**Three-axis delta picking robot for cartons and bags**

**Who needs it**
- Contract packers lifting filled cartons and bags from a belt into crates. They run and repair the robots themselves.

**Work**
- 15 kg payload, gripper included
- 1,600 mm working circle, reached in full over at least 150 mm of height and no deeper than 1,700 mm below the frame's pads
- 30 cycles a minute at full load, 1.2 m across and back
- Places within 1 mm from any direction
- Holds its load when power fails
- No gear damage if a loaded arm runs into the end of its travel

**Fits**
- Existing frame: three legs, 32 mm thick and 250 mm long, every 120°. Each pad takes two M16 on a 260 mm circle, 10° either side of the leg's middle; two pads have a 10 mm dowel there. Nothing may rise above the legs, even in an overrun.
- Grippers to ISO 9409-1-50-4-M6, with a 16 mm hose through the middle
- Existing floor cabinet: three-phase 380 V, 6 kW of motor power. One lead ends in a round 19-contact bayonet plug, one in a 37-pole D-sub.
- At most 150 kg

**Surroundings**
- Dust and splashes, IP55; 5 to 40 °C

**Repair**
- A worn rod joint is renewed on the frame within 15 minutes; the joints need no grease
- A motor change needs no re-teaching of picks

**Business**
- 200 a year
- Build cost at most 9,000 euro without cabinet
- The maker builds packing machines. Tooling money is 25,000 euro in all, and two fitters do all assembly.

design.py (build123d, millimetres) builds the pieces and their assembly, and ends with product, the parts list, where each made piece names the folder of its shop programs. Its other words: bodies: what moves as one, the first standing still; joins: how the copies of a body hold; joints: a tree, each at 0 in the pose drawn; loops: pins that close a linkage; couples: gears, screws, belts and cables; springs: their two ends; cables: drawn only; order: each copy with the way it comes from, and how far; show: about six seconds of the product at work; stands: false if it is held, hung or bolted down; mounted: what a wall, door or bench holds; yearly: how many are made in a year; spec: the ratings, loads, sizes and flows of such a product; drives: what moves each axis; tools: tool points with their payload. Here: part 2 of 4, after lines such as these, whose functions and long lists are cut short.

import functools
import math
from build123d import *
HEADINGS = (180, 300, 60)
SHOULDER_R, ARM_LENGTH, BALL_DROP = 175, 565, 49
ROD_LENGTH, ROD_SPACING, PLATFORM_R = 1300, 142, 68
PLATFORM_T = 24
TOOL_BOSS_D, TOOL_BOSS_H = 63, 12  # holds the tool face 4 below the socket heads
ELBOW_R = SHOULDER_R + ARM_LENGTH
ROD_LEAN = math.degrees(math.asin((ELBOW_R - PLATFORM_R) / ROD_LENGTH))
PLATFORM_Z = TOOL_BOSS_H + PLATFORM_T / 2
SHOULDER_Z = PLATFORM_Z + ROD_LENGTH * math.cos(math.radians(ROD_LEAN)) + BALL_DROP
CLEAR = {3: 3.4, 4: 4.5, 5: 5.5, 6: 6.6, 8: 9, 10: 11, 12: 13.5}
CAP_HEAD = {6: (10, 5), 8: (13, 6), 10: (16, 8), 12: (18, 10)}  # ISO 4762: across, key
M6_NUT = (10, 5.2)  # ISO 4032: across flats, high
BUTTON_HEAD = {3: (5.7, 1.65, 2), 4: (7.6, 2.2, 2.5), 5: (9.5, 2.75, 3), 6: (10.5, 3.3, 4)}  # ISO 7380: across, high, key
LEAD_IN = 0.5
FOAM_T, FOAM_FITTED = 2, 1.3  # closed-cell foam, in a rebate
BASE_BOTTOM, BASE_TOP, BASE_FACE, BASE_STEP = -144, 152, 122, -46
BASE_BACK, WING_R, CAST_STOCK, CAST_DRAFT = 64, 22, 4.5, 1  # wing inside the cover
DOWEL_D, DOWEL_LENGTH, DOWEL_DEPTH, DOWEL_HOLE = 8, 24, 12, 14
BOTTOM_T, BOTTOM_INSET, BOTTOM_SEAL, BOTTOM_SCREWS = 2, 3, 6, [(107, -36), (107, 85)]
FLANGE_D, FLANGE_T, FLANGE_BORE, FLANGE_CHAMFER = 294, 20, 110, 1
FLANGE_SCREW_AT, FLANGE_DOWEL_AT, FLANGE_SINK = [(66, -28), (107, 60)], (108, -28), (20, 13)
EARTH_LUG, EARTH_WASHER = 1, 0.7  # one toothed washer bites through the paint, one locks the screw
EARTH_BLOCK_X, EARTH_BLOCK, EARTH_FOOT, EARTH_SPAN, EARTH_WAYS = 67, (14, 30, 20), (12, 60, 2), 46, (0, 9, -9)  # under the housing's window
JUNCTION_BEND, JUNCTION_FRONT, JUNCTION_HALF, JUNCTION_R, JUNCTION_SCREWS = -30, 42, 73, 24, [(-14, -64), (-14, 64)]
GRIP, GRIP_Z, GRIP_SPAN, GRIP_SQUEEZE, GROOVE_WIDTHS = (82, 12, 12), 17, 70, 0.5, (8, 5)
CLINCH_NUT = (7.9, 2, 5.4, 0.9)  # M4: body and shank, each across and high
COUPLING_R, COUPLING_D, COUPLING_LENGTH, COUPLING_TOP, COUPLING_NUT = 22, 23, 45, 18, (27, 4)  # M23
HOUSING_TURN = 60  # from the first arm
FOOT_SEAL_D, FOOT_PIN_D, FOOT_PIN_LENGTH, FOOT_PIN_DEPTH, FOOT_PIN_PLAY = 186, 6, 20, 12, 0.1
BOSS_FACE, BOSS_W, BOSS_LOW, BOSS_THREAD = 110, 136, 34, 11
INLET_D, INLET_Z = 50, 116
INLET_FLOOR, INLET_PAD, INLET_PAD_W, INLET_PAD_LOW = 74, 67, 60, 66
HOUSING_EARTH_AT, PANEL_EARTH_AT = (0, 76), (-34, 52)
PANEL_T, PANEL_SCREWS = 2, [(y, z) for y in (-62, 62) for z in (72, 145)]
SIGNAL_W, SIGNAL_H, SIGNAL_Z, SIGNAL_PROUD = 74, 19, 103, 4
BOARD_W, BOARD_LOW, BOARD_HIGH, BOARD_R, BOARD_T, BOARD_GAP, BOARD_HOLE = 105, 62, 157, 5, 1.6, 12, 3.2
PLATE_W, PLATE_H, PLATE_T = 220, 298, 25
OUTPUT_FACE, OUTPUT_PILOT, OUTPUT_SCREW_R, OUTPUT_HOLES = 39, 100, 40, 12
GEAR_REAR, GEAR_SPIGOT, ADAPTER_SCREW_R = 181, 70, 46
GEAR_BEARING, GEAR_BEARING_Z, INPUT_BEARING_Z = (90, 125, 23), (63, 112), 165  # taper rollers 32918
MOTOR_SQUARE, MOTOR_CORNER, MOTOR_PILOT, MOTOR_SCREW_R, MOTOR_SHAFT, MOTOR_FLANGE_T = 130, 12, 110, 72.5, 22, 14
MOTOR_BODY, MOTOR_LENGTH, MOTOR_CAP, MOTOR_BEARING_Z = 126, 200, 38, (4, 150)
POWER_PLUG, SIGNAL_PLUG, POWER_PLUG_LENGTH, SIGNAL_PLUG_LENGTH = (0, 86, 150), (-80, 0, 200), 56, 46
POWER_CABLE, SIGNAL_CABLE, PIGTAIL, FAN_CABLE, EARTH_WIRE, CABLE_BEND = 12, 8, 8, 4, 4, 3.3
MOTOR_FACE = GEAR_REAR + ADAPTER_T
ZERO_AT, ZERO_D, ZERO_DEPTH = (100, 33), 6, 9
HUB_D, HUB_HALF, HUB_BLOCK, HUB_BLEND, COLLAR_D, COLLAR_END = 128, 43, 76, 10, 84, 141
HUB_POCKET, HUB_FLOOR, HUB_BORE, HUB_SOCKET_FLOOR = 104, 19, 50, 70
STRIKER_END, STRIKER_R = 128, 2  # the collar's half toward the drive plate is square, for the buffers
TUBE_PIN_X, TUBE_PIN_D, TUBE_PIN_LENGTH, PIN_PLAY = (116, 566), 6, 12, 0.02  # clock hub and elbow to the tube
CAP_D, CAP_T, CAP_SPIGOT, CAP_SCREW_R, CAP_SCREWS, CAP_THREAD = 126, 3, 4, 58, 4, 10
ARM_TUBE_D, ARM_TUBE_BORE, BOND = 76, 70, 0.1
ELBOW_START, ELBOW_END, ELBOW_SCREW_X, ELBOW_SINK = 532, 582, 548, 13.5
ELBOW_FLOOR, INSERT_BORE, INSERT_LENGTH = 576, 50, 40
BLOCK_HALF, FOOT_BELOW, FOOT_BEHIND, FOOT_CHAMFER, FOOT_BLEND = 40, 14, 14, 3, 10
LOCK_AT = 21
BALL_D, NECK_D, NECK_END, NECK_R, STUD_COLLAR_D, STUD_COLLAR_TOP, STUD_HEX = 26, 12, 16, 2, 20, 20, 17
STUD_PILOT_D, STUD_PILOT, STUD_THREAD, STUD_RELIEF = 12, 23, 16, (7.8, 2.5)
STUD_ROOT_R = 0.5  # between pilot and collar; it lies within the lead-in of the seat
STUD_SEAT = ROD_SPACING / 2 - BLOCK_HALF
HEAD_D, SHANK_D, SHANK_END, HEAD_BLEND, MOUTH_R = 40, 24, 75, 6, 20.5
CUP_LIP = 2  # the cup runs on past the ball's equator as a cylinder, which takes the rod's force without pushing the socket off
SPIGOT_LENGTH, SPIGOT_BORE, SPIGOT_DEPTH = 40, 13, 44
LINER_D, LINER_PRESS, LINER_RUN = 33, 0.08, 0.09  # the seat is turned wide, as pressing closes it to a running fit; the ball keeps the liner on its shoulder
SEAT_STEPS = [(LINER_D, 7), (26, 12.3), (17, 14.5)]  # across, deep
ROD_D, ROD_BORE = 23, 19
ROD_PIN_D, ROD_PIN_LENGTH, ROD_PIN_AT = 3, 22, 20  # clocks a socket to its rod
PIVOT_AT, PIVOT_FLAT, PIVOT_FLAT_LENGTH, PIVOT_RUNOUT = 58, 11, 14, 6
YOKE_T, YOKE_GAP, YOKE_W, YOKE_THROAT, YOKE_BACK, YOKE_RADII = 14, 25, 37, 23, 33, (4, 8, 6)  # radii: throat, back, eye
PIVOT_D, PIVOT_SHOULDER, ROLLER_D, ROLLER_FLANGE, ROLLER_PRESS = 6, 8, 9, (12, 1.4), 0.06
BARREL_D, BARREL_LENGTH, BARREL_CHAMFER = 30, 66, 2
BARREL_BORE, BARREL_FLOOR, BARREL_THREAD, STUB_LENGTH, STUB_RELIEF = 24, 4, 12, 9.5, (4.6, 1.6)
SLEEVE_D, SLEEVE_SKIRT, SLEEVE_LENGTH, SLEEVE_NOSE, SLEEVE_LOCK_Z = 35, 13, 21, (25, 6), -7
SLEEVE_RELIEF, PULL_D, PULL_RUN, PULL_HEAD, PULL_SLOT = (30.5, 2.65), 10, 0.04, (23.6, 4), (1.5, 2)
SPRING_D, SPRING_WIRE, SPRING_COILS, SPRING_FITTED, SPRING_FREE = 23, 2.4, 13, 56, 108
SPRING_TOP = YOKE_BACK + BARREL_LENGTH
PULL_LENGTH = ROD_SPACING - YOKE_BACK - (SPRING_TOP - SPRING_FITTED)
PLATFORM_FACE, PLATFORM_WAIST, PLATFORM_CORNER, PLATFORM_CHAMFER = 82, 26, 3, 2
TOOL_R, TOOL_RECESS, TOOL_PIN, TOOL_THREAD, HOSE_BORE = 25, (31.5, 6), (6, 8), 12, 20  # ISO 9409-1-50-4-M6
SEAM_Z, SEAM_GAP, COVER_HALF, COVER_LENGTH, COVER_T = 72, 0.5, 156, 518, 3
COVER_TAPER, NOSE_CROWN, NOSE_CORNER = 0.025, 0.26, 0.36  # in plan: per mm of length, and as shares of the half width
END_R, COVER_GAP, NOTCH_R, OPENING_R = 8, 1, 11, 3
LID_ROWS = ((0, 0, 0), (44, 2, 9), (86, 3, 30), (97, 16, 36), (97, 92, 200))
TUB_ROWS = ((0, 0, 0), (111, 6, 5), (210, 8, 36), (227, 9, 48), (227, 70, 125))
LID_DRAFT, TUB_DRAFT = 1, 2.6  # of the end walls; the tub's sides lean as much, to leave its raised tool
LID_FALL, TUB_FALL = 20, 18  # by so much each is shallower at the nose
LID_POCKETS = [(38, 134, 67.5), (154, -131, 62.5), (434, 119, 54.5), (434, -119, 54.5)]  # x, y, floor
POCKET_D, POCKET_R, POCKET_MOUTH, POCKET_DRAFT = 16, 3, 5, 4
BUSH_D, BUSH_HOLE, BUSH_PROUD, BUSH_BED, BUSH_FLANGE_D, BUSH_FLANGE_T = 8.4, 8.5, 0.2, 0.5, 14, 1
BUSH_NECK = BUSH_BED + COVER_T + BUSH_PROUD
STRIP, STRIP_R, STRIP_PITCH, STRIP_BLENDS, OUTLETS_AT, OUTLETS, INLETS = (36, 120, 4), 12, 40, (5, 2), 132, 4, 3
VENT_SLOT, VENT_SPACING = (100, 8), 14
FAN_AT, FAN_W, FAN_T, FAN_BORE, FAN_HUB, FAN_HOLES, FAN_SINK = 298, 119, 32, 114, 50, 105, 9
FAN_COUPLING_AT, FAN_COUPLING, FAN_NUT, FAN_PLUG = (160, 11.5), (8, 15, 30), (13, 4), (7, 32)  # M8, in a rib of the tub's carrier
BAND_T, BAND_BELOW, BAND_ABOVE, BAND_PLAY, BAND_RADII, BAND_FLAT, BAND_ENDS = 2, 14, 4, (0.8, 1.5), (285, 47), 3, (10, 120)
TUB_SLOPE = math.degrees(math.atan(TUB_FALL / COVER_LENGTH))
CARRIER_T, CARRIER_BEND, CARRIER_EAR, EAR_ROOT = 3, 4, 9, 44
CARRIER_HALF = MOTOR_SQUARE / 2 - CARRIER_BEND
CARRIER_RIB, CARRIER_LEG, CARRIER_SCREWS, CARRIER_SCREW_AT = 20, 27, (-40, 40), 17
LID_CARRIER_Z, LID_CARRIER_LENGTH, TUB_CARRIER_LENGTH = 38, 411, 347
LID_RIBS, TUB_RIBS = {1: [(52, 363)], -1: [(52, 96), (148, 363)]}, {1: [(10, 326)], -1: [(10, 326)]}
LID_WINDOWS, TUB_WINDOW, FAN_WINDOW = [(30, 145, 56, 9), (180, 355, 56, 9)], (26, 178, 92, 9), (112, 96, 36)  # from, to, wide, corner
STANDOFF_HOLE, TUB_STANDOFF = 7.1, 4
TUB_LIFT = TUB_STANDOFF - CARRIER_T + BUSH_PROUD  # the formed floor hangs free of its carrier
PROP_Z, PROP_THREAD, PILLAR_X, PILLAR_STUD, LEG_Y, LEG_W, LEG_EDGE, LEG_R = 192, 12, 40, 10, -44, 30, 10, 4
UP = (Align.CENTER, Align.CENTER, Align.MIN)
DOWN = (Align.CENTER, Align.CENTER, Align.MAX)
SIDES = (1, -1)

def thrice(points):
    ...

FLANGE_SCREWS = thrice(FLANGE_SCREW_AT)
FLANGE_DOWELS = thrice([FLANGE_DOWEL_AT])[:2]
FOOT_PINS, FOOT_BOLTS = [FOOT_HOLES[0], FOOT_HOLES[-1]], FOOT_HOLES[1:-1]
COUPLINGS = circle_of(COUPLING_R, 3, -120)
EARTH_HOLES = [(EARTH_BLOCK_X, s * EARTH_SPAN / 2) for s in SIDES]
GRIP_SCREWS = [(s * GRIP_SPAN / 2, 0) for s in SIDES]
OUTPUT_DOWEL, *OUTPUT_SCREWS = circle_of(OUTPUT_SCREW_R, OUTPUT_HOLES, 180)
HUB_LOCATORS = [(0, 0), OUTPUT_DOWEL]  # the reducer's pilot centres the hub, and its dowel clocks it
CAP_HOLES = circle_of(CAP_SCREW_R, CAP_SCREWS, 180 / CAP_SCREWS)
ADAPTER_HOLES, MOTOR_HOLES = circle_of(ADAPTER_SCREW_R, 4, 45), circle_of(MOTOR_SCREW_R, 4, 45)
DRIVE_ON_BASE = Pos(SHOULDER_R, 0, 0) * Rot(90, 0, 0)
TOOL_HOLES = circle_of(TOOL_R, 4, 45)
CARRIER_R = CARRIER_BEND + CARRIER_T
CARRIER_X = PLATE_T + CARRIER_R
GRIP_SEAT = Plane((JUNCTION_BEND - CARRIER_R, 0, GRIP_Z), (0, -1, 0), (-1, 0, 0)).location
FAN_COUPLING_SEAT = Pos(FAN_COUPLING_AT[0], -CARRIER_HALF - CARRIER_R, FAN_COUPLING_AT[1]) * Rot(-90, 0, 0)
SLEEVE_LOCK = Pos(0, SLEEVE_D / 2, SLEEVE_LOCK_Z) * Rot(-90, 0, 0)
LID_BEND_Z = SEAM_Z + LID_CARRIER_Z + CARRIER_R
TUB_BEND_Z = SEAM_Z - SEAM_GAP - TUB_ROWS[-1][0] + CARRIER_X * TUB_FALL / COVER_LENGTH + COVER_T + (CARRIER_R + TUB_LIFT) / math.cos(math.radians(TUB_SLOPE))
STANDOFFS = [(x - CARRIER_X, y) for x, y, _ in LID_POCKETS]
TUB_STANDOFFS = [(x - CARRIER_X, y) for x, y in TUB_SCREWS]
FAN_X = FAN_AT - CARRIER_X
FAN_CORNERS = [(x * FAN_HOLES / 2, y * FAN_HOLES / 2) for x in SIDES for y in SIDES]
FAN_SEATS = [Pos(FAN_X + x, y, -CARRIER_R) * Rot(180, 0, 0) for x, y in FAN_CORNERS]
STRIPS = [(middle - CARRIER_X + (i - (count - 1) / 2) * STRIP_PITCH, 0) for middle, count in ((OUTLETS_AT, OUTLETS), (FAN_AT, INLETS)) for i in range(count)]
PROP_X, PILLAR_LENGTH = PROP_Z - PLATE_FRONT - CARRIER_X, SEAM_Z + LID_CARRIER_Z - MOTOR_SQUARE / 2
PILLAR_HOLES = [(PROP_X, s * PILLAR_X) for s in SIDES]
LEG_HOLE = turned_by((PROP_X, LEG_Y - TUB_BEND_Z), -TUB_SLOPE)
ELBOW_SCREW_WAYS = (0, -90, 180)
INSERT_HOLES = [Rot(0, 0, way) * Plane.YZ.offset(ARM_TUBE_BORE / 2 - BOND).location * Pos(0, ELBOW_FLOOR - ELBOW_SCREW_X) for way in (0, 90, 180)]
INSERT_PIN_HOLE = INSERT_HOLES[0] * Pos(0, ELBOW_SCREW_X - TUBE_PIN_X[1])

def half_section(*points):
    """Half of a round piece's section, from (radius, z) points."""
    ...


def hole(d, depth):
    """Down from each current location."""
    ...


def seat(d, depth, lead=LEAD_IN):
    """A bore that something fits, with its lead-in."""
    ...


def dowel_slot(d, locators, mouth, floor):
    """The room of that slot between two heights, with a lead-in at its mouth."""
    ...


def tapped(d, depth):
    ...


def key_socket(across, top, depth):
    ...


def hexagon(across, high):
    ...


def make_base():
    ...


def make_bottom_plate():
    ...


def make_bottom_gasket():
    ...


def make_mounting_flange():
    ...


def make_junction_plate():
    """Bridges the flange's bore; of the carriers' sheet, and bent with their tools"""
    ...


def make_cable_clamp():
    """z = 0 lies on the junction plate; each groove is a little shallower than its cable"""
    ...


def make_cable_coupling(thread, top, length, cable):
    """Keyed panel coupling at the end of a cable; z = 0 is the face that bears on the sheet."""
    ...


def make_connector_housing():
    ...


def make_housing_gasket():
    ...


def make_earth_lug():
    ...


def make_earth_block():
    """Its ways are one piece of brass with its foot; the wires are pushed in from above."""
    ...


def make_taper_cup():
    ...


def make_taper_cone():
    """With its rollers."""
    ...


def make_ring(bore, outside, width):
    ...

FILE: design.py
def make_motor_housing():
    (front, rear), (x, y, z) = MOTOR_BEARING_Z, POWER_PLUG
    with BuildPart() as housing:
        with BuildSketch():
            RectangleRounded(MOTOR_SQUARE, MOTOR_SQUARE, MOTOR_CORNER)
            with Locations(*MOTOR_HOLES):
                Circle(CLEAR[8] / 2, mode=Mode.SUBTRACT)
        extrude(amount=MOTOR_FLANGE_T)
        with BuildSketch():
            RegularPolygon(MOTOR_BODY / 2, 8, major_radius=False, rotation=22.5)
        extrude(amount=MOTOR_LENGTH)
        Cylinder(MOTOR_PILOT / 2 - 0.01, 5, align=DOWN)
        with Locations(Pos(x, y, z + 25) * Rot(90, 0, 0)):
            Cylinder(11, y - MOTOR_BODY / 2 + 1, align=UP)
        with Locations((x, y, z)):
            Cylinder(13, 38, align=UP)
            Cylinder(11.5, 10, align=DOWN)
        revolve(half_section((0, -5), (20, -5), (20, 2), (22, 2), (22, front), (26, front), (26, 22), (58, 22), (58, rear), (23.5, rear),
                             (23.5, rear + 14), (20, rear + 14), (20, 166), (56, 166), (56, 195), (8, 195), (8, MOTOR_LENGTH), (0, MOTOR_LENGTH)),
                Axis.Z, mode=Mode.SUBTRACT)
    return housing.part


def make_motor_stator():
    """Laminations and end windings."""
    with BuildPart() as stator:
        revolve(half_section((33, 42), (36, 42), (36, 28), (54, 28), (54, 42), (58, 42), (58, 132), (54, 132), (54, 146), (36, 146), (36, 132), (33, 132)), Axis.Z)
    return stator.part


def make_motor_shaft():
    front, rear = MOTOR_BEARING_Z
    with BuildPart() as shaft:
        revolve(half_section((0, -50), (MOTOR_SHAFT / 2 - 1, -50), (MOTOR_SHAFT / 2, -49), (MOTOR_SHAFT / 2, -6), (12.5, -6), (12.5, front + 15),
                             (15, front + 15), (15, rear), (10, rear), (10, 190), (4.5, 190), (4.5, 216), (0, 216)), Axis.Z)
    return shaft.part


def make_motor_brake():
    """Coil, springs and both pressure plates."""
    with BuildPart() as brake:
        revolve(half_section((20, 166), (52, 166), (52, 192), (20, 192), (20, 188.2), (44, 188.2), (44, 183.8), (20, 183.8)), Axis.Z)
    return brake.part


def make_encoder_body():
    with BuildPart() as body:
        revolve(half_section((6, 0), (24, 0), (24, 20), (21, 20), (21, 10), (6, 10)), Axis.Z)
    return body.part


def make_motor_cap():
    x, y, z = SIGNAL_PLUG
    with BuildPart() as cap:
        Cylinder(56, MOTOR_CAP, align=UP)
        chamfer(cap.edges().group_by(Axis.Z)[-1], 3)
        with Locations(Pos(x, y, MOTOR_CAP / 2) * Rot(0, 90, 0)):
            Cylinder(8, -x - 53, align=UP)
        with Locations((x, y, z - MOTOR_LENGTH)):
            Cylinder(10, MOTOR_CAP / 2 + 10, align=UP)
            Cylinder(8.5, 8, align=DOWN)
        Cylinder(52, MOTOR_CAP - 4, align=UP, mode=Mode.SUBTRACT)
    return cap.part


def make_motor_plug(thread, depth, length, cable):
    """Keyed plug with a coupling nut; its mouth is at z = 0."""
    with BuildPart() as plug:
        revolve(half_section((thread / 2, 0), (thread / 2 + 2, 0), (thread / 2 + 2, -16), (thread / 2, -18), (thread / 2, 8 - length), (cable / 2 + 1.5, -length),
                             (cable / 2, -length), (cable / 2, 6 - length), (0, 6 - length), (0, -depth), (thread / 2, -depth)), Axis.Z)
    return plug.part


# ================================================================ upper arm
def hub_plan():
    with BuildSketch() as plan:
        Circle(HUB_D / 2)
        Rectangle(HUB_BLOCK, 2 * HUB_HALF, align=(Align.MIN, Align.CENTER))
        fillet(plan.vertices().filter_by_position(Axis.X, 1, HUB_D / 2 - 1), HUB_BLEND)
    return plan.sketch


def striker_plan():
    """Seen along the arm: round toward the cap, square toward the drive plate."""
    with BuildSketch() as plan:
        Circle(COLLAR_D / 2)
        Rectangle(COLLAR_D, COLLAR_D / 2, align=(Align.CENTER, Align.MIN))
        fillet(plan.vertices().group_by(Axis.Y)[-1], STRIKER_R)
    return plan.sketch


def make_shoulder_hub():
    with BuildPart() as hub:
        extrude(hub_plan(), HUB_HALF, both=True)
        with BuildSketch(Plane.YZ.offset(HUB_BLOCK)):
            add(striker_plan())
        extrude(amount=STRIKER_END - HUB_BLOCK)
        with Locations(Plane.YZ.offset(COLLAR_END)):
            Cylinder(COLLAR_D / 2, COLLAR_END - HUB_BLOCK, align=DOWN)
            seat(ARM_TUBE_D + 2 * BOND, COLLAR_END - HUB_SOCKET_FLOOR, 1)
        with Locations((0, 0, HUB_HALF)):
            seat(OUTPUT_PILOT, HUB_HALF - OUTPUT_FACE)
        with Locations(Plane.XY.offset(-HUB_HALF).location * Rot(180, 0, 0)):
            seat(HUB_POCKET, HUB_HALF + HUB_FLOOR)
            hole(HUB_BORE, 2 * HUB_HALF)
            with Locations(*CAP_HOLES):
                tapped(4, CAP_THREAD)
        with Locations((0, 0, OUTPUT_FACE)):
            with Locations(*OUTPUT_SCREWS):
                hole(CLEAR[8], OUTPUT_FACE - HUB_FLOOR)
        add(dowel_slot(DOWEL_D, HUB_LOCATORS, OUTPUT_FACE, HUB_FLOOR), mode=Mode.SUBTRACT)
        with Locations((*ZERO_AT, COLLAR_D / 2)):
            seat(ZERO_D, ZERO_DEPTH)
        with Locations((TUBE_PIN_X[0], 0, COLLAR_D / 2)):
            seat(TUBE_PIN_D, TUBE_PIN_LENGTH)
    return hub.part


CAP_PROFILE = [(HUB_POCKET / 2 - 0.1 - LEAD_IN, -CAP_SPIGOT), (HUB_POCKET / 2 - 0.1, LEAD_IN - CAP_SPIGOT), (HUB_POCKET / 2 - 0.1, 0),
               (CAP_D / 2, 0), (CAP_D / 2, CAP_T - LEAD_IN), (CAP_D / 2 - LEAD_IN, CAP_T)]


def make_hub_cap():
    with BuildPart() as cap:
        revolve(half_section((0, -CAP_SPIGOT), *CAP_PROFILE, (0, CAP_T)), Axis.Z)
        with Locations(*[(x, y, CAP_T) for x, y in CAP_HOLES]):
            hole(CLEAR[4], CAP_T)
    return cap.part


def elbow_screw_places(x, radius):
    return [Pos(x, 0, 0) * Rot(way, 0, 0) * Pos(0, 0, radius) for way in ELBOW_SCREW_WAYS]


def make_arm_tube():
    with BuildPart() as tube:
        with BuildSketch(Plane.YZ.offset(HUB_SOCKET_FLOOR)):
            Circle(ARM_TUBE_D / 2)
            Circle(ARM_TUBE_BORE / 2, mode=Mode.SUBTRACT)
        extrude(amount=ELBOW_FLOOR - HUB_SOCKET_FLOOR)
        with Locations(*elbow_screw_places(ELBOW_SCREW_X, ARM_TUBE_D / 2)):
            hole(CLEAR[6], 8)
        with Locations(*[(x, 0, ARM_TUBE_D / 2) for x in TUBE_PIN_X]):
            hole(TUBE_PIN_D + PIN_PLAY, TUBE_PIN_LENGTH)
    return tube.part


def make_tube_insert():
    """Bonded into the tube's end, takes the elbow screws; z = 0 is the tube's end"""
    outside, bore = ARM_TUBE_BORE / 2 - BOND, INSERT_BORE / 2
    with BuildPart() as insert:
        revolve(half_section((bore, 0), (outside, 0), (outside, INSERT_LENGTH - 1), (outside - 1, INSERT_LENGTH), (bore, INSERT_LENGTH)), Axis.Z)
        with Locations(*INSERT_HOLES):
            hole(6, outside - bore + 1)
        with Locations(INSERT_PIN_HOLE):
            hole(TUBE_PIN_D + 2 * BOND, outside - bore + 1)
    return insert.part


def stud_seats(face):
    """Seats for two ball studs along y, and their locking screws from a face ahead of them."""
    with Locations(*[Rot(-90 * s, 0, 0) * Pos(0, 0, BLOCK_HALF) for s in SIDES]):
        seat(STUD_PILOT_D, STUD_PILOT + 1)
        with Locations((0, 0, -STUD_PILOT - 1)):
            Cone(0, STUD_PILOT_D / 2, 0.3 * STUD_PILOT_D, align=DOWN, mode=Mode.SUBTRACT)
        hole(10, BLOCK_HALF)
    with Locations(*[Pos(face, s * LOCK_AT, 0) * Rot(0, 90, 0) for s in SIDES]):
        hole(5, face)


def elbow_plan():
    with BuildSketch() as plan:
        Circle(COLLAR_D / 2)
        Rectangle(2 * BLOCK_HALF, BALL_DROP + FOOT_BELOW, align=(Align.CENTER, Align.MAX))
        fillet([v for v in plan.vertices() if abs(abs(v.X) - BLOCK_HALF) < 0.01 and v.Y > -COLLAR_D / 2], FOOT_BLEND)
        chamfer(plan.vertices().group_by(Axis.Y)[0], FOOT_CHAMFER)
    return plan.sketch


def make_elbow_block():
    """x along the arm from the balls' axis, z up from the tube's axis."""
    start, end = ELBOW_START - ARM_LENGTH, ELBOW_END - ARM_LENGTH
    cone = COLLAR_D / 2 - FOOT_BEHIND - start
    with BuildPart() as block:
        with BuildSketch(Plane.YZ.offset(start)):
            add(elbow_plan())
        extrude(amount=end - start)
        # The foot tapers back into the collar.
        with BuildSketch():
            Polygon((start, COLLAR_D / 2), (-FOOT_BEHIND, cone), (-FOOT_BEHIND, COLLAR_D), (start, COLLAR_D), align=None)
        revolve(axis=Axis.X, mode=Mode.SUBTRACT)
        chamfer(block.edges().filter_by(Axis.Y).group_by(Axis.Z)[0].sort_by(Axis.X)[-1], FOOT_CHAMFER)
        with Locations(Pos(start, 0, 0) * Rot(0, -90, 0)):
            seat(ARM_TUBE_D + 2 * BOND, ELBOW_FLOOR - ELBOW_START, 1)
        with Locations(*[Rot(90, 0, 0) * p for p in elbow_screw_places(ELBOW_SCREW_X - ARM_LENGTH, COLLAR_D / 2)]):
            CounterSinkHole(CLEAR[6] / 2, ELBOW_SINK / 2, 8, counter_sink_angle=90)
        with Locations(Pos(TUBE_PIN_X[1] - ARM_LENGTH, -COLLAR_D / 2, 0) * Rot(90, 0, 0)):
            seat(TUBE_PIN_D, TUBE_PIN_LENGTH)
        with Locations((0, 0, -BALL_DROP)):
            stud_seats(end)
    return block.part


# ================================================================ ball joints, rods and platform
NECK_START = math.sqrt(BALL_D ** 2 - NECK_D ** 2) / 2
STUD_END = STUD_SEAT + STUD_PILOT + STUD_THREAD
STUD_ROOT = (STUD_PILOT_D / 2 - 0.02, -STUD_SEAT)
STUD_SHANK = [(4, -STUD_END), (5, 1 - STUD_END), (5, -STUD_SEAT - STUD_PILOT - STUD_RELIEF[1]), (STUD_RELIEF[0] / 2, -STUD_SEAT - STUD_PILOT - STUD_RELIEF[1]),
              (STUD_RELIEF[0] / 2, -STUD_SEAT - STUD_PILOT), (STUD_PILOT_D / 2 - LEAD_IN, -STUD_SEAT - STUD_PILOT),
              (STUD_ROOT[0], LEAD_IN - STUD_SEAT - STUD_PILOT), STUD_ROOT, (STUD_COLLAR_D / 2, -STUD_SEAT),
              (STUD_COLLAR_D / 2, -STUD_COLLAR_TOP), (NECK_D / 2, -NECK_END), (NECK_D / 2, -NECK_START)]


def stud_section():
    with BuildSketch() as section:
        with BuildLine():
            Polyline((0, BALL_D / 2), (0, -STUD_END), *STUD_SHANK)
            ThreePointArc(STUD_SHANK[-1], (BALL_D / 2, 0), (0, BALL_D / 2))
        make_face()
        fillet([section.vertices().sort_by_distance((*corner, 0))[0] for corner in STUD_SHANK[-2:]], NECK_R)
        fillet(section.vertices().sort_by_distance((*STUD_ROOT, 0))[0], STUD_ROOT_R)
    return section.sketch


def make_ball_stud():
    with BuildPart() as stud:
        with BuildSketch(Plane.XZ):
            add(stud_section())
        revolve(axis=Axis.Z)
        with BuildSketch(Plane.XY.offset(-STUD_SEAT)):
            Circle(STUD_COLLAR_D)
            RegularPolygon(STUD_HEX / 2, 6, major_radius=False, mode=Mode.SUBTRACT)
        extrude(amount=STUD_SEAT - NECK_END, mode=Mode.SUBTRACT)
    return stud.part


SPIGOT_END = SHANK_END + SPIGOT_LENGTH


def socket_section():
    spigot, neck = ROD_BORE / 2 - BOND, -math.sqrt(HEAD_D ** 2 - SHANK_D ** 2) / 2
    with BuildSketch() as section:
        with BuildLine():
            Polyline((0, HEAD_D / 2), (0, -SPIGOT_END), (spigot - 1, -SPIGOT_END), (spigot, 1 - SPIGOT_END), (spigot, -SHANK_END),
                     (SHANK_D / 2, -SHANK_END), (SHANK_D / 2, neck))
            ThreePointArc((SHANK_D / 2, neck), (HEAD_D / 2, 0), (0, HEAD_D / 2))
        make_face()
        fillet(section.vertices().sort_by_distance((SHANK_D / 2, neck, 0))[0], HEAD_BLEND)
    return section.sketch


def make_socket():
    """The cup opens toward +x; the yoke pivots about y."""
    with BuildPart() as socket:
        with BuildSketch(Plane.XZ):
            add(socket_section())
        revolve(axis=Axis.Z)
        with Locations(Plane.YZ.offset(CUP_LIP)):
            Cone(MOUTH_R, MOUTH_R + HEAD_D / 2, HEAD_D / 2, align=UP, mode=Mode.SUBTRACT)
            for d, depth in SEAT_STEPS[1:]:
                hole(d, CUP_LIP + depth)
            seat(LINER_D, CUP_LIP + SEAT_STEPS[0][1], 0.3)
        with BuildSketch(Plane.YZ):
            with Locations(*[(s * (PIVOT_FLAT + PIVOT_RUNOUT), -PIVOT_AT) for s in SIDES]):
                SlotCenterToCenter(PIVOT_FLAT_LENGTH, 2 * PIVOT_RUNOUT, rotation=90)
        extrude(amount=SHANK_D, both=True, mode=Mode.SUBTRACT)
        with Locations(Pos(0, 0, -PIVOT_AT) * Rot(90, 0, 0)):
            Hole(2.5)
        with Locations(Pos(0, 0, -SHANK_END - ROD_PIN_AT) * Rot(90, 0, 0)):
            Hole(ROD_PIN_D / 2)
        with Locations(Pos(0, 0, -SPIGOT_END) * Rot(180, 0, 0)):
            hole(SPIGOT_BORE, SPIGOT_DEPTH)
    return socket.part


def make_rod_tube():
    length = ROD_LENGTH - 2 * SHANK_END
    with BuildPart() as tube:
        Cylinder(ROD_D / 2, length, align=UP)
        Hole(ROD_BORE / 2)
        with Locations(*[Pos(0, 0, z) * Rot(0, 90, 0) for z in (ROD_PIN_AT, length - ROD_PIN_AT)]):
            Hole((ROD_PIN_D + PIN_PLAY) / 2)
    return tube.part


LINER_PROFILE = [(SEAT_STEPS[1][0] / 2 - 0.1, 0.3 - SEAT_STEPS[1][1]), (SEAT_STEPS[1][0] / 2 - 0.1, -SEAT_STEPS[0][1]),
                 ((LINER_D + LINER_PRESS) / 2 - LEAD_IN, -SEAT_STEPS[0][1]), ((LINER_D + LINER_PRESS) / 2, LEAD_IN - SEAT_STEPS[0][1]), ((LINER_D + LINER_PRESS) / 2, CUP_LIP)]
LINER_HOLE = 14

def make_liner():
    """Acetal with 20% PTFE, which runs dry at a friction of 0.1"""
    with BuildPart() as liner:
        revolve(half_section((LINER_HOLE / 2, LINER_PROFILE[0][1]), *LINER_PROFILE, (LINER_HOLE / 2, CUP_LIP)), Axis.Z)
        with Locations((0, 0, CUP_LIP)):
            seat(BALL_D + 2 * LINER_RUN, CUP_LIP, 0.3)
        Sphere(BALL_D / 2 + LINER_RUN, arc_size2=0, align=DOWN, mode=Mode.SUBTRACT)
    return liner.part


def make_yoke():
    throat_r, back_r, eye_r = YOKE_RADII
    with BuildPart() as yoke:
        with Locations((-YOKE_T / 2, 0, 0)):
            Box(YOKE_BACK + YOKE_T / 2, YOKE_W, YOKE_T, align=(Align.MIN, Align.CENTER, Align.CENTER))
        fillet(yoke.edges().filter_by(Axis.Z).group_by(Axis.X)[-1], back_r)
        fillet(yoke.edges().filter_by(Axis.Y).group_by(Axis.X)[0], eye_r)
        with BuildSketch():
            RectangleRounded(2 * YOKE_THROAT, YOKE_GAP, throat_r)
        extrude(amount=YOKE_T, both=True, mode=Mode.SUBTRACT)
        with Locations(Rot(90, 0, 0)):
            Hole(ROLLER_D / 2)
        with Locations(Plane.YZ.offset(YOKE_BACK)):
            hole(6, YOKE_BACK - YOKE_THROAT)
    return yoke.part


ROLLER_LENGTH = (YOKE_W - YOKE_GAP) / 2 + 0.4
ROLLER_PROFILE = [((ROLLER_D + ROLLER_PRESS) / 2 - 0.3, ROLLER_LENGTH), ((ROLLER_D + ROLLER_PRESS) / 2, ROLLER_LENGTH - 0.3),
                  ((ROLLER_D + ROLLER_PRESS) / 2, 0), (ROLLER_FLANGE[0] / 2, 0), (ROLLER_FLANGE[0] / 2, -ROLLER_FLANGE[1])]
ROLLER_BORE = PIVOT_D + 0.1


def make_yoke_roller():
    with BuildPart() as roller:
        revolve(half_section((ROLLER_BORE / 2, ROLLER_LENGTH), *ROLLER_PROFILE, (ROLLER_BORE / 2, -ROLLER_FLANGE[1])), Axis.Z)
    return roller.part


def make_pivot_screw():
    """ISO 7379; z = 0 is the end of the shoulder."""
    with BuildPart() as screw:
        revolve(half_section((0, -9.5), (2, -9.5), (2.5, -9), (2.5, 0), (PIVOT_D / 2 - 0.01, 0), (PIVOT_D / 2 - 0.01, PIVOT_SHOULDER), (5, PIVOT_SHOULDER),
                             (5, PIVOT_SHOULDER + 3.7), (4.2, PIVOT_SHOULDER + 4.5), (0, PIVOT_SHOULDER + 4.5)), Axis.Z)
        key_socket(3, PIVOT_SHOULDER + 4.5, 2.5)
    return screw.part


# M6 stub that screws into a yoke, whose back is z = 0
STUB = [(0, -STUB_LENGTH), (2.3, -STUB_LENGTH), (3, 0.7 - STUB_LENGTH), (3, -STUB_RELIEF[1]), (STUB_RELIEF[0] / 2, -STUB_RELIEF[1]), (STUB_RELIEF[0] / 2, 0)]


def make_spring_barrel():
    r = BARREL_D / 2
    with BuildPart() as barrel:
        revolve(half_section(*STUB, (r - BARREL_CHAMFER, 0), (r, BARREL_CHAMFER), (r, BARREL_LENGTH - 1), (r - 1, BARREL_LENGTH), (0, BARREL_LENGTH)), Axis.Z)
        with Locations((0, 0, BARREL_LENGTH)):
            seat(BARREL_BORE, BARREL_LENGTH - BARREL_FLOOR)
    return barrel.part


def make_spring_cap():
    """z = 0 is the floor that barrel and spring bear on."""
    r, top, bore = SLEEVE_D / 2, SLEEVE_LENGTH - SLEEVE_SKIRT, PULL_D / 2
    with BuildPart() as cap:
        revolve(half_section((bore, 0), (SLEEVE_RELIEF[0] / 2, 0), (SLEEVE_RELIEF[0] / 2, -SLEEVE_RELIEF[1]), (BARREL_D / 2, -SLEEVE_RELIEF[1]),
                             (BARREL_D / 2, -SLEEVE_SKIRT), (r - 1, -SLEEVE_SKIRT), (r, 1 - SLEEVE_SKIRT), (r, top - SLEEVE_NOSE[1]),
                             (SLEEVE_NOSE[0] / 2, top), (bore, top)), Axis.Z)
        with Locations(SLEEVE_LOCK):
            hole(3, SLEEVE_D - BARREL_D)
    return cap.part


def make_pull_rod():
    shank, (head_d, head_t) = PULL_D / 2 - PULL_RUN, PULL_HEAD
    with BuildPart() as rod:
        revolve(half_section(*STUB, (shank - LEAD_IN, 0), (shank, LEAD_IN), (shank, PULL_LENGTH), (head_d / 2, PULL_LENGTH),
                             (head_d / 2, PULL_LENGTH + head_t - LEAD_IN), (head_d / 2 - LEAD_IN, PULL_LENGTH + head_t), (0, PULL_LENGTH + head_t)), Axis.Z)
        with Locations((0, 0, PULL_LENGTH + head_t)):
            Box(2 * head_d, *PULL_SLOT, align=DOWN, mode=Mode.SUBTRACT)
    return rod.part


def make_spring():
    """The room that the coils take; it pulls the sockets onto their balls with 155 N, and 199 N lift one off"""
    return make_ring(SPRING_D - 2 * SPRING_WIRE, SPRING_D, SPRING_FITTED)


def platform_plan():
    with BuildSketch() as plan:
        with PolarLocations(0, 3):
            Rectangle(PLATFORM_FACE, 2 * BLOCK_HALF, align=(Align.MIN, Align.CENTER))
        fillet([v for v in plan.vertices() if math.hypot(v.X, v.Y) < PLATFORM_R], PLATFORM_WAIST)
        fillet([v for v in plan.vertices() if math.hypot(v.X, v.Y) > PLATFORM_FACE], PLATFORM_CORNER)
    return plan.sketch


def make_platform():
    with BuildPart() as platform:
        extrude(platform_plan(), PLATFORM_T / 2, both=True)
        chamfer([e for f in platform.faces().filter_by(Axis.Z) for e in f.edges()], PLATFORM_CHAMFER)
        with PolarLocations(PLATFORM_R, 3):
            stud_seats(PLATFORM_FACE - PLATFORM_R)
        with Locations(Pos(0, 0, -PLATFORM_Z) * Rot(180, 0, 0)):
            Cylinder(TOOL_BOSS_D / 2, TOOL_BOSS_H, align=DOWN)
            hole(HOSE_BORE, TOOL_BOSS_H + PLATFORM_T)
            seat(*TOOL_RECESS)
            with Locations(*TOOL_HOLES):
                tapped(6, TOOL_THREAD)
            with Locations((TOOL_R, 0)):
                seat(*TOOL_PIN)
    return platform.part


# ================================================================ covers
def cover_section(rows, fall, share, wall):
    """One level of a cover, so far up its wall's curve, and a wall's thickness inside it."""
    guide = Edge.make_bezier(*rows)
    (height, side, nose), (rise, side_run, nose_run) = guide.position_at(share), guide.tangent_at(share)
    lean = (math.atan2(side_run, rise) + math.atan2(nose_run, rise)) / 2
    inset, drop = wall * math.cos(lean), wall * math.sin(lean) * (share > 0)
    half, length = COVER_HALF - side, COVER_LENGTH - nose
    tip = half - COVER_TAPER * length
    crown, slope = NOSE_CROWN * tip, fall / COVER_LENGTH * height / rows[-1][0]
    nose_r, overrun = (tip ** 2 + crown ** 2) / (2 * crown), 20
    corner = (length - nose_r + math.sqrt((nose_r - inset) ** 2 - (tip - inset) ** 2), tip - inset + COVER_TAPER * crown)
    root = half - inset + COVER_TAPER * overrun
    with BuildSketch(Plane((0, 0, height - drop), (1, 0, -slope), (slope, 0, 1))) as level:
        with BuildLine():
            Polyline(corner, (-overrun, root), (-overrun, -root), (corner[0], -corner[1]))
            ThreePointArc((corner[0], -corner[1]), (length - inset, 0), corner)
        make_face()
        fillet(level.vertices().group_by(Axis.X)[-1], NOSE_CORNER * tip - inset)
    return level.sketch


@functools.cache
def cover_body(rows, fall, end_draft, wall):
    """The outside of a cover with its dome up or, with a wall, the room inside it."""
    levels = [cover_section(rows, fall, i / 16, wall) for i in range(17)]
    end = Plane((wall, 0, 0), z_dir=(1, 0, -math.tan(math.radians(end_draft))))
    with BuildPart() as body:
        loft(levels)
        split(bisect_by=end, keep=Keep.TOP)
        end_wall = body.faces().sort_by(Axis.X)[0]
        fillet(end_wall.edges().sort_by(Axis.Z)[1:], END_R - wall)
    return body.part


@functools.cache
def lid_body(wall):
    with BuildPart() as body:
        add(cover_body(LID_ROWS, LID_FALL, LID_DRAFT, wall))
        high, spread = LID_ROWS[-1][0], math.tan(math.radians(POCKET_DRAFT))
        with BuildPart(mode=Mode.SUBTRACT) as pockets:
            with Locations(*[(x, y, floor - wall) for x, y, floor in LID_POCKETS]):
                Cone(POCKET_D / 2 + wall, POCKET_D / 2 + wall + high * spread, high, align=UP)
            fillet(pockets.edges().filter_by(GeomType.CIRCLE).group_by(SortBy.RADIUS)[0], POCKET_R + wall)
        fillet([e for f in body.faces().filter_by(GeomType.CONE) for e in f.edges().filter_by(GeomType.BSPLINE)], POCKET_MOUTH - wall)
    return body.part


def notch_plan(side):
    """Clears the base's wing. side: 1 for the lid, -1 for the tub, which is made upside down."""
    back, face = BASE_BACK + COVER_GAP, BASE_FACE + COVER_GAP
    corner = [(r, -(face + r / 2) / math.cos(math.radians(30))) for r in (back, 0)]
    points = [(BASE_STEP - t, side * (r - SHOULDER_R)) for r, t in ((back, 0), *corner, (0, 0))]
    with BuildSketch() as plan:
        Polygon(*points[::-side], align=None)
        fillet(plan.vertices().sort_by(Axis.X)[-1], NOTCH_R)
    return plan.sketch


def lid_cutout():
    with BuildSketch() as plan:
        add(notch_plan(1))
        with Locations((BASE_STEP, -SHOULDER_R)):
            Circle(FLANGE_D / 2 + COVER_GAP)
    return plan.sketch


def lid_opening():
    """Clears the drive plate, in the lid's end wall."""
    with BuildSketch(Plane.YZ) as opening:
        with Locations((PLATE_W / 2 + COVER_GAP, PLATE_H / 2 + COVER_GAP - SEAM_Z)):
            RectangleRounded(PLATE_W, LID_ROWS[-1][0], OPENING_R, align=(Align.MAX, Align.MAX))
    return opening.sketch


def make_lid():
    with BuildPart() as lid:
        add(lid_body(0))
        add(lid_body(COVER_T), mode=Mode.SUBTRACT)
        extrude(lid_cutout(), COVER_HALF, both=True, mode=Mode.SUBTRACT)
        extrude(lid_opening(), 2 * END_R, both=True, mode=Mode.SUBTRACT)
        with Locations(*[(x, y, floor) for x, y, floor in LID_POCKETS]):
            hole(BUSH_HOLE, COVER_T)
    return lid.part


def tub_cutout():
    """Clears the base's wing and the drive plate."""
    with BuildSketch() as plan:
        add(notch_plan(-1))
        with Locations((0, -PLATE_W / 2 - COVER_GAP)):
            RectangleRounded(4 * NOTCH_R, PLATE_W + 4 * NOTCH_R, NOTCH_R, align=(Align.CENTER, Align.MIN))
    return plan.sketch


def tub_floor():
    """The outside of the tub's floor as it is made, from the root bend of its carrier."""
    return Pos(CARRIER_X, 0, SEAM_Z - SEAM_GAP - TUB_BEND_Z) * Rot(0, TUB_SLOPE, 0) * Pos(0, 0, CARRIER_R + TUB_LIFT + COVER_T)


@functools.cache
def tub_body(wall):
    """With the raised strips, whose flanks lean 45 degrees."""
    (wide, long, high), (top_r, root_r), inset = STRIP, STRIP_BLENDS, wall * math.tan(math.pi / 8)
    with BuildPart() as body:
        add(cover_body(TUB_ROWS, TUB_FALL, TUB_DRAFT, wall))
        floor = Plane(tub_floor())
        floor = floor.offset(floor.to_local_coords(body.faces().filter_by(floor).sort_by(SortBy.AREA)[-1].center()).Z)
        with BuildSketch(floor):
            with Locations(*STRIPS):
                RectangleRounded(wide - 2 * inset, long - 2 * inset, STRIP_R - inset)
        extrude(amount=high, taper=45)
        tops = [f for f in body.faces() if abs(floor.to_local_coords(f.center()).Z - high) < 0.01]
        fillet([e for f in tops for e in f.edges()], top_r - wall)
        flat = max(body.faces().filter_by(floor), key=lambda f: len(f.inner_wires()))
        fillet([e for wire in flat.inner_wires() for e in wire.edges()], root_r + wall)
    return body.part


def vent_middles():
    return [(tub_floor() * Pos(x + s * VENT_SPACING / 2, y, STRIP[2])).position for x, y in STRIPS for s in SIDES]


def make_tub():
    with BuildPart() as tub:
        add(tub_body(0))
        add(tub_body(COVER_T), mode=Mode.SUBTRACT)
        extrude(tub_cutout(), PLATE_H, both=True, mode=Mode.SUBTRACT)
        with BuildSketch():
            with Locations(*[(middle.X, middle.Y) for middle in vent_middles()]):
                SlotOverall(*VENT_SLOT, rotation=90)
        extrude(amount=PLATE_H, mode=Mode.SUBTRACT)
        with Locations(tub_floor()):
            with Locations(*TUB_STANDOFFS):
                hole(BUSH_HOLE, COVER_T + 1)
    return tub.part


BUSH_PROFILE = [(BUSH_D / 2 - 0.2, BUSH_NECK), (BUSH_D / 2, BUSH_NECK - 0.2), (BUSH_D / 2, 0), (BUSH_FLANGE_D / 2, 0), (BUSH_FLANGE_D / 2, -BUSH_FLANGE_T)]


def make_cover_sleeve():
    """z = 0 is the flange's face toward the cover"""
    with BuildPart() as sleeve:
        revolve(half_section((CLEAR[5] / 2, BUSH_NECK), *BUSH_PROFILE, (CLEAR[5] / 2, -BUSH_FLANGE_T)), Axis.Z)
    return sleeve.part


def band_runs():
    """Start of the seam band's outer face, its straight lengths, and the outer radius and angle of each bend between them."""
    (nose_r, corner_r), taper = BAND_RADII, math.atan(COVER_TAPER)
    half, centre = COVER_HALF - COVER_T - BAND_PLAY[0], COVER_LENGTH - COVER_T - BAND_PLAY[1] - nose_r
    reach = (half - COVER_TAPER * centre) * math.cos(taper) - corner_r
    corner = math.atan2(BAND_FLAT, nose_r - corner_r) + math.acos(reach / math.hypot(BAND_FLAT, nose_r - corner_r))
    nose = math.pi / 2 - taper - corner
    side_end = centre + (nose_r - corner_r) * math.cos(nose) - BAND_FLAT * math.sin(nose) + corner_r * math.sin(taper)
    outer, inner = [(side_end - x) / math.cos(taper) for x in BAND_ENDS]
    bends = [(corner_r, math.degrees(corner)), (nose_r, 2 * math.degrees(nose)), (corner_r, math.degrees(corner))]
    return (BAND_ENDS[0], half - COVER_TAPER * BAND_ENDS[0]), [outer, BAND_FLAT, BAND_FLAT, inner], bends


def make_seam_band():
    """x along its outer side, z toward the inside of the cover"""
    _, lengths, bends = band_runs()
    with BuildPart() as band:
        with BuildSketch(Plane.XZ):
            with BuildLine():
                run = Line((0, BAND_T / 2), (lengths[0], BAND_T / 2))
                for (radius, angle), length in zip(bends, lengths[1:]):
                    bend = JernArc(run @ 1, run % 1, radius - BAND_T / 2, angle)
                    run = PolarLine(bend @ 1, length, direction=bend % 1)
            trace(line_width=BAND_T)
        extrude(amount=-BAND_BELOW - BAND_ABOVE)
    return band.part


def make_fan():
    """Blows toward +z."""
    with BuildPart() as fan:
        with BuildSketch():
            RectangleRounded(FAN_W, FAN_W, 6)
            Circle(FAN_BORE / 2, mode=Mode.SUBTRACT)
            Circle(FAN_HUB / 2)
            with Locations(*FAN_CORNERS):
                Circle(4 / 2, mode=Mode.SUBTRACT)
        extrude(amount=FAN_T)
        with Locations((0, 0, FAN_T)):
            with PolarLocations((FAN_HUB + FAN_BORE) / 4, 4, 45):
                Box((FAN_BORE - FAN_HUB) / 2 + 2, 4, 3, align=DOWN)
        with Locations((0, 0, FAN_T / 2 - 2)):
            with PolarLocations((FAN_HUB + FAN_BORE) / 4 - 4, 5):
                Box((FAN_BORE - FAN_HUB) / 2 + 2, 32, 1.5, rotation=(35, 0, 0))
    return fan.part


def bent_leg(angle, leg):
    """Section of a flange that is bent up about the origin from a web on its -x side."""
    with BuildSketch() as section:
        with BuildLine():
            bend = JernArc((0, -CARRIER_BEND - CARRIER_T / 2), (1, 0), CARRIER_BEND + CARRIER_T / 2, angle)
            PolarLine(bend @ 1, leg, direction=bend % 1)
        trace(line_width=CARRIER_T)
    return section.sketch


def carrier_ear(x, y, length):
    """Tapers from the web's edge out to a fixing."""
    side, start = math.copysign(1, y), min(max(x - EAR_ROOT / 2, CARRIER_BEND), length - EAR_ROOT)
    root, tip = side * CARRIER_HALF, y + side * CARRIER_EAR
    with BuildSketch() as ear:
        Polygon(*[(start, root), (start + EAR_ROOT, root), (x + CARRIER_EAR, tip), (x - CARRIER_EAR, tip)][::int(side)], align=None)
        fillet([v for v in ear.vertices() if abs(v.Y) > abs(y)], CARRIER_EAR - 1)
    return ear.sketch


def carrier_web(length, windows, holes, ears=()):
    with BuildSketch() as web:
        Rectangle(length, 2 * CARRIER_HALF, align=(Align.MIN, Align.CENTER))
        for x, y in ears:
            add(carrier_ear(x, y, length))
        for start, end, wide, corner in windows:
            with Locations(((start + end) / 2, 0)):
                RectangleRounded(end - start, wide, corner, mode=Mode.SUBTRACT)
        for d, places in holes.items():
            with Locations(*places):
                Circle(d / 2, mode=Mode.SUBTRACT)
    return web.sketch


def leg_plan():
    """Of the tub carrier: y runs up from the start of the rib's flat."""
    with BuildSketch() as plan:
        with Locations((LEG_HOLE[0], 0)):
            Rectangle(LEG_W, LEG_HOLE[1] + LEG_EDGE, align=(Align.CENTER, Align.MIN))
        fillet(plan.vertices().group_by(Axis.Y)[-1], LEG_R)
        with Locations(LEG_HOLE):
            Circle(CLEAR[6] / 2, mode=Mode.SUBTRACT)
    return plan.sketch


def carrier(web, ribs, up, tilt, leg=None):
    """The origin is the axis of the root bend, whose leg is screwed to the drive plate; the ribs point up (1) or down (-1)"""
    rib_axis = (up - 1) * (CARRIER_BEND + CARRIER_T / 2)
    with BuildPart() as sheet:
        with BuildSketch(Plane.XY.offset(-CARRIER_R)):
            add(web)
        extrude(amount=CARRIER_T)
        with BuildSketch(Plane((0, 0, 0), (-1, 0, 0), (0, 1, 0))):
            add(bent_leg(90 + tilt, CARRIER_LEG))
        extrude(amount=CARRIER_HALF, both=True)
        for side, spans in ribs.items():
            for start, end in spans:
                with BuildSketch(Plane(((start + end) / 2, side * CARRIER_HALF, rib_axis), (0, side, 0), (side * up, 0, 0))):
                    add(bent_leg(90, CARRIER_RIB))
                extrude(amount=(end - start) / 2, both=True)
            if leg:
                with BuildSketch(Plane.XZ.offset(side * (MOTOR_SQUARE + CARRIER_T) / 2)):
                    add(leg)
                extrude(amount=CARRIER_T / 2, both=True)
        with Locations(*[Rot(0, tilt, 0) * Pos(-CARRIER_BEND, y, CARRIER_SCREW_AT) * Rot(0, 90, 0) for y in CARRIER_SCREWS]):
            hole(CLEAR[6], CARRIER_T)
    return sheet.part


def lid_web():
    return carrier_web(LID_CARRIER_LENGTH, LID_WINDOWS, {STANDOFF_HOLE: STANDOFFS, CLEAR[6]: PILLAR_HOLES}, ears=STANDOFFS)


def tub_web():
    windows = [TUB_WINDOW, (FAN_X - FAN_WINDOW[0] / 2, FAN_X + FAN_WINDOW[0] / 2, *FAN_WINDOW[1:])]
    return carrier_web(TUB_CARRIER_LENGTH, windows, {STANDOFF_HOLE: TUB_STANDOFFS})


def make_lid_carrier():
    return carrier(lid_web(), LID_RIBS, -1, 0)


def make_tub_carrier():
    with BuildPart() as sheet:
        add(carrier(tub_web(), TUB_RIBS, 1, TUB_SLOPE, leg_plan()))
        with Locations(*FAN_SEATS):
            CounterSinkHole(CLEAR[4] / 2, FAN_SINK / 2, CARRIER_T, counter_sink_angle=90)
        with Locations(FAN_COUPLING_SEAT * Pos(0, 0, CARRIER_T)):
            hole(CLEAR[FAN_COUPLING[0]], CARRIER_T)
    return sheet.part


def make_pillar():
    with BuildPart() as pillar:
        revolve(half_section(*shank(6, PILLAR_STUD), (0, 0)), Axis.Z)
        hexagon(M6_NUT[0], PILLAR_LENGTH)
        with Locations((0, 0, PILLAR_LENGTH)):
            hole(6, PROP_THREAD)
    return pillar.part


# ================================================================ standard parts
def shank(d, length):
    return (0, -length), (0.4 * d, -length), (d / 2, 0.1 * d - length), (d / 2, 0)


@functools.cache
def make_cap_screw(d, length):
    head, key = CAP_HEAD[d]
    with BuildPart() as screw:
        revolve(half_section(*shank(d, length), (head / 2, 0), (head / 2, 0.9 * d), (head / 2 - 0.1 * d, d), (0, d)), Axis.Z)
        key_socket(key, d, 0.55 * d)
    return screw.part


@functools.cache
def make_button_screw(d, length):
    head, high, key = BUTTON_HEAD[d]
    with BuildPart() as screw:
        with BuildSketch(Plane.XZ):
            with BuildLine():
                Polyline((0.62 * key, high), (0, high), *shank(d, length), (head / 2, 0), (head / 2, 0.15 * high))
                RadiusArc((head / 2, 0.15 * high), (0.62 * key, high), -0.55 * head)
            make_face()
        revolve(axis=Axis.Z)
        key_socket(key, high, 0.6 * high)
    return screw.part


def make_sunk_screw(d, length, key):
    """ISO 10642; z = 0 is the top of its head."""
    head = 1.12 * d
    with BuildPart() as screw:
        revolve(half_section(*shank(d, length)[:-1], (d / 2, d / 2 - head), (head, 0), (0, 0)), Axis.Z)
        key_socket(key, 0, 0.45 * d)
    return screw.part


def make_foot_bolt():
    with BuildPart() as bolt:
        revolve(half_section(*shank(5, 16), (0, 0)), Axis.Z)
        hexagon(8, 3.5)
    return bolt.part


def make_set_screw(d, length):
    with BuildPart() as screw:
        revolve(half_section(*shank(d, length), (0, 0)), Axis.Z)
        key_socket(d / 2, 0, min(0.6 * d, 0.4 * length))
    return screw.part


def make_dowel(d=DOWEL_D, length=DOWEL_LENGTH):
    with BuildPart() as dowel:
        Cylinder(d / 2, length, align=UP)
        chamfer(dowel.edges().filter_by(GeomType.CIRCLE), 0.1 * d)
    return dowel.part


def make_nut(d, across, high):
    with BuildPart() as nut:
        hexagon(across, high)
        Hole(d / 2)
    return nut.part


def make_clinch_nut(d, across, high, shank_d, shank_length):
    with BuildPart() as nut:
        Cylinder(across / 2, high, align=UP)
        Cylinder(shank_d / 2, shank_length, align=DOWN)
        Hole(d / 2)
    return nut.part


def make_clinch_stud(d, length):
    """Its head lies flush in the sheet's far face, z = 0."""
    with BuildPart() as stud:
        revolve(half_section((0, 0), (d / 2, 0), (d / 2, length - 0.1 * d), (0.4 * d, length), (0, length)), Axis.Z)
    return stud.part


# ================================================================ places
FLIP = Rot(180, 0, 0)
ARMS = [Rot(0, 0, heading) * Pos(0, 0, SHOULDER_Z) for heading in HEADINGS]
BASE = ARMS[0]
FLANGE = BASE * Pos(0, 0, BASE_TOP)
HOUSING = FLANGE * Rot(0, 0, HOUSING_TURN) * Pos(0, 0, FLANGE_T)
PANEL = HOUSING * Plane.YZ.offset(BOSS_FACE).location
INLET = HOUSING * Pos(0, INLET_FLOOR, INLET_Z) * Rot(-90, 0, 0)
SIGNAL = PANEL * Pos(0, SIGNAL_Z, 0)
BOARD = PANEL * Pos(0, 0, -BOARD_GAP) * Rot(0, 180, 0)
# Earth lugs of housing and connector plate, and both ends of the earth block's foot on the flange, each between two toothed washers
EARTHS = [face * Pos(0, 0, EARTH_WASHER) for face in (HOUSING * Pos(*HOUSING_EARTH_AT, INLET_PAD_LOW) * Rot(0, 0, -30) * FLIP, PANEL * Pos(*PANEL_EARTH_AT) * FLIP)]
EARTH_FEET = [HOUSING * Pos(x, y, EARTH_WASHER) for x, y in EARTH_HOLES]
EARTH_POINT = HOUSING * Pos(EARTH_BLOCK_X, 0, EARTH_WASHER)
CABLE_GRIP = HOUSING * GRIP_SEAT
JUNCTIONS = [HOUSING * Pos(x, y, 0) for x, y in COUPLINGS]
DRIVES = [arm * DRIVE_ON_BASE for arm in ARMS]
MOTORS = [drive * Pos(0, 0, MOTOR_FACE) for drive in DRIVES]
COVERS = [arm * Pos(SHOULDER_R, BASE_STEP, SEAM_Z) * Rot(0, 0, -90) for arm in ARMS]
LID_CARRIERS = [cover * Pos(CARRIER_X, 0, LID_BEND_Z - SEAM_Z) for cover in COVERS]
TUB_CARRIERS = [cover * Pos(CARRIER_X, 0, TUB_BEND_Z - SEAM_Z) * Rot(0, -TUB_SLOPE, 0) for cover in COVERS]
FANS = [place * Pos(FAN_X, 0, -CARRIER_BEND) for place in TUB_CARRIERS]
FAN_COUPLINGS = [place * FAN_COUPLING_SEAT for place in TUB_CARRIERS]
FAN_PLUGGED = Pos(0, 0, FAN_COUPLING[1] - FAN_PLUG[0]) * FLIP
# The flanges of the sleeves lie under tub and lid alike.
TUB_SLEEVES = [place * Pos(x, y, -CARRIER_R - TUB_LIFT - COVER_T - BUSH_BED) for place in TUB_CARRIERS for x, y in TUB_STANDOFFS]
LID_SLEEVES = [cover * Pos(x, y, floor - COVER_T - BUSH_BED) for cover in COVERS for x, y, floor in LID_POCKETS]
ADAPTERS = [drive * Pos(0, 0, GEAR_REAR) for drive in DRIVES]
BAND = Pos(*band_runs()[0], -BAND_BELOW) * Rot(0, 0, -math.degrees(math.atan(COVER_TAPER))) * Rot(90, 0, 0)
GLAND_WAYS = [(0, POWER_CABLE)], [(3, SIGNAL_CABLE), (-5, FAN_CABLE)]
WINGS = [arm * Plane.YZ.offset(BASE_BACK).location for arm in ARMS]
ELBOWS = [arm * Pos(ELBOW_R, 0, -BALL_DROP) for arm in ARMS]
CORNERS = [Rot(0, 0, heading) * Pos(PLATFORM_R, 0, PLATFORM_Z) for heading in HEADINGS]
PAIRS = [elbow * Rot(0, ROD_LEAN, 0) for elbow in ELBOWS]
# Upper and lower end of each rod pair, and in each the two sockets, which face one another
PAIR_ENDS = [end for pair in PAIRS for end in (pair, pair * Pos(0, 0, -ROD_LENGTH) * Rot(0, 180, 0))]
SOCKETS = [end * Pos(0, s * ROD_SPACING / 2, 0) * Rot(0, 0, -90 * s) for end in PAIR_ENDS for s in SIDES]
STUDS = [block * Pos(0, s * ROD_SPACING / 2, 0) * Rot(-90 * s, 0, 0) for blocks in zip(ELBOWS, CORNERS) for block in blocks for s in SIDES]
RODS = [pair * Pos(0, s * ROD_SPACING / 2, SHANK_END - ROD_LENGTH) for pair in PAIRS for s in SIDES]
YOKES = [socket * Pos(0, 0, -PIVOT_AT) for socket in SOCKETS]
PIVOTS = [yoke * Rot(-90 * s, 0, 0) for yoke in YOKES for s in SIDES]
# The yokes that carry a spring's barrel, each with the one across that carries its pull rod
SPRING_ENDS = [(0, 1), (2, 3), (4, 5), (6, 7), (9, 8), (11, 10)]
SPRINGS = [YOKES[first] * Rot(0, 90, 0) for first, _ in SPRING_ENDS]
SPRING_CAPS = [unit * Pos(0, 0, SPRING_TOP) * Rot(0, 0, turn) for unit, turn in zip(SPRINGS, (0, 180, 0, 180, 180, 0))]  # lock screws outward


def each(frames, *places):
    """Every place in every frame."""
    return [frame * place for frame in frames for place in places]


def at(points, z, turn=Location()):
    return [Pos(x, y, z) * turn for x, y in points]


def put(piece, frames, *places):
    return [place * piece for place in (each(frames, *places) if places else frames)]


if __name__ == "__main__":
    dowel, cup, cone, earth_washer = make_dowel(), make_taper_cup(), make_taper_cone(), make_ring(6.4, 11, EARTH_WASHER)
    power_plug = make_motor_plug(COUPLING_D, 10, POWER_PLUG_LENGTH, POWER_CABLE)
    taper_places = Pos(0, 0, GEAR_BEARING_Z[0]), Pos(0, 0, GEAR_BEARING_Z[1]) * FLIP
    assembly = Compound(children=[
        BASE * make_base(),  # Base-1
        BASE * Pos(0, 0, BASE_BOTTOM + (FOAM_FITTED - FOAM_T) / 2) * make_bottom_gasket(),  # Bottom gasket-1
        BASE * Pos(0, 0, BASE_BOTTOM - BOTTOM_T) * make_bottom_plate(),  # Bottom plate-1
        *put(make_button_screw(6, 12), [BASE], *at(thrice(BOTTOM_SCREWS), BASE_BOTTOM - BOTTOM_T, FLIP)),  # Bottom screw
        FLANGE * make_mounting_flange(),  # Mounting flange-1

        *put(dowel, [FLANGE], *at(FLANGE_DOWELS, -DOWEL_DEPTH)),  # Flange dowel
        *put(make_cap_screw(12, 30), [FLANGE], *at(FLANGE_SCREWS, FLANGE_T - FLANGE_SINK[1])),  # Flange screw
        EARTH_POINT * make_earth_block(),  # Earth block-1
        *put(earth_washer, EARTH_FEET, Pos(0, 0, -EARTH_WASHER), Pos(0, 0, EARTH_FOOT[2])),  # Block washer
        *put(make_button_screw(6, 12), EARTH_FEET, Pos(0, 0, EARTH_FOOT[2] + EARTH_WASHER)),  # Block screw
        *put(make_earth_lug(), EARTHS),  # Earth lug
        *put(earth_washer, EARTHS, Pos(0, 0, -EARTH_WASHER), Pos(0, 0, EARTH_LUG)),  # Earth washer
        EARTHS[0] * Pos(0, 0, EARTH_LUG + EARTH_WASHER) * make_button_screw(6, 12),  # Earth screw-1
        EARTHS[1] * Pos(0, 0, -EARTH_WASHER - PANEL_T) * make_clinch_stud(6, 12),  # Earth stud-1
        EARTHS[1] * Pos(0, 0, EARTH_LUG + EARTH_WASHER) * make_nut(6, *M6_NUT),  # Earth nut-1
        HOUSING * make_junction_plate(),  # Junction plate-1
        *put(make_button_screw(5, 10), [HOUSING], *at(JUNCTION_SCREWS, CARRIER_T)),  # Junction screw
        *put(make_clinch_nut(4, *CLINCH_NUT), [CABLE_GRIP], *at(GRIP_SCREWS, -CARRIER_T, FLIP)),  # Grip nut
        CABLE_GRIP * make_cable_clamp(),  # Cable clamp-1
        *put(make_button_screw(4, 20), [CABLE_GRIP], *at(GRIP_SCREWS, GRIP[2])),  # Grip screw
        *put(make_cable_coupling(COUPLING_D, COUPLING_TOP, COUPLING_LENGTH, POWER_CABLE), JUNCTIONS),  # Cable coupling
        *put(make_nut(COUPLING_D, *COUPLING_NUT), JUNCTIONS, Pos(0, 0, CARRIER_T)),  # Coupling nut
        *put(power_plug, JUNCTIONS, Pos(0, 0, COUPLING_TOP - 10) * FLIP),  # Junction plug
        HOUSING * Pos(0, 0, (FOAM_FITTED - FOAM_T) / 2) * make_housing_gasket(),  # Housing gasket-1
        HOUSING * make_connector_housing(),  # Connector housing-1
        *put(make_dowel(FOOT_PIN_D, FOOT_PIN_LENGTH), [HOUSING], *at(FOOT_PINS, -FOOT_PIN_DEPTH)),  # Foot pin
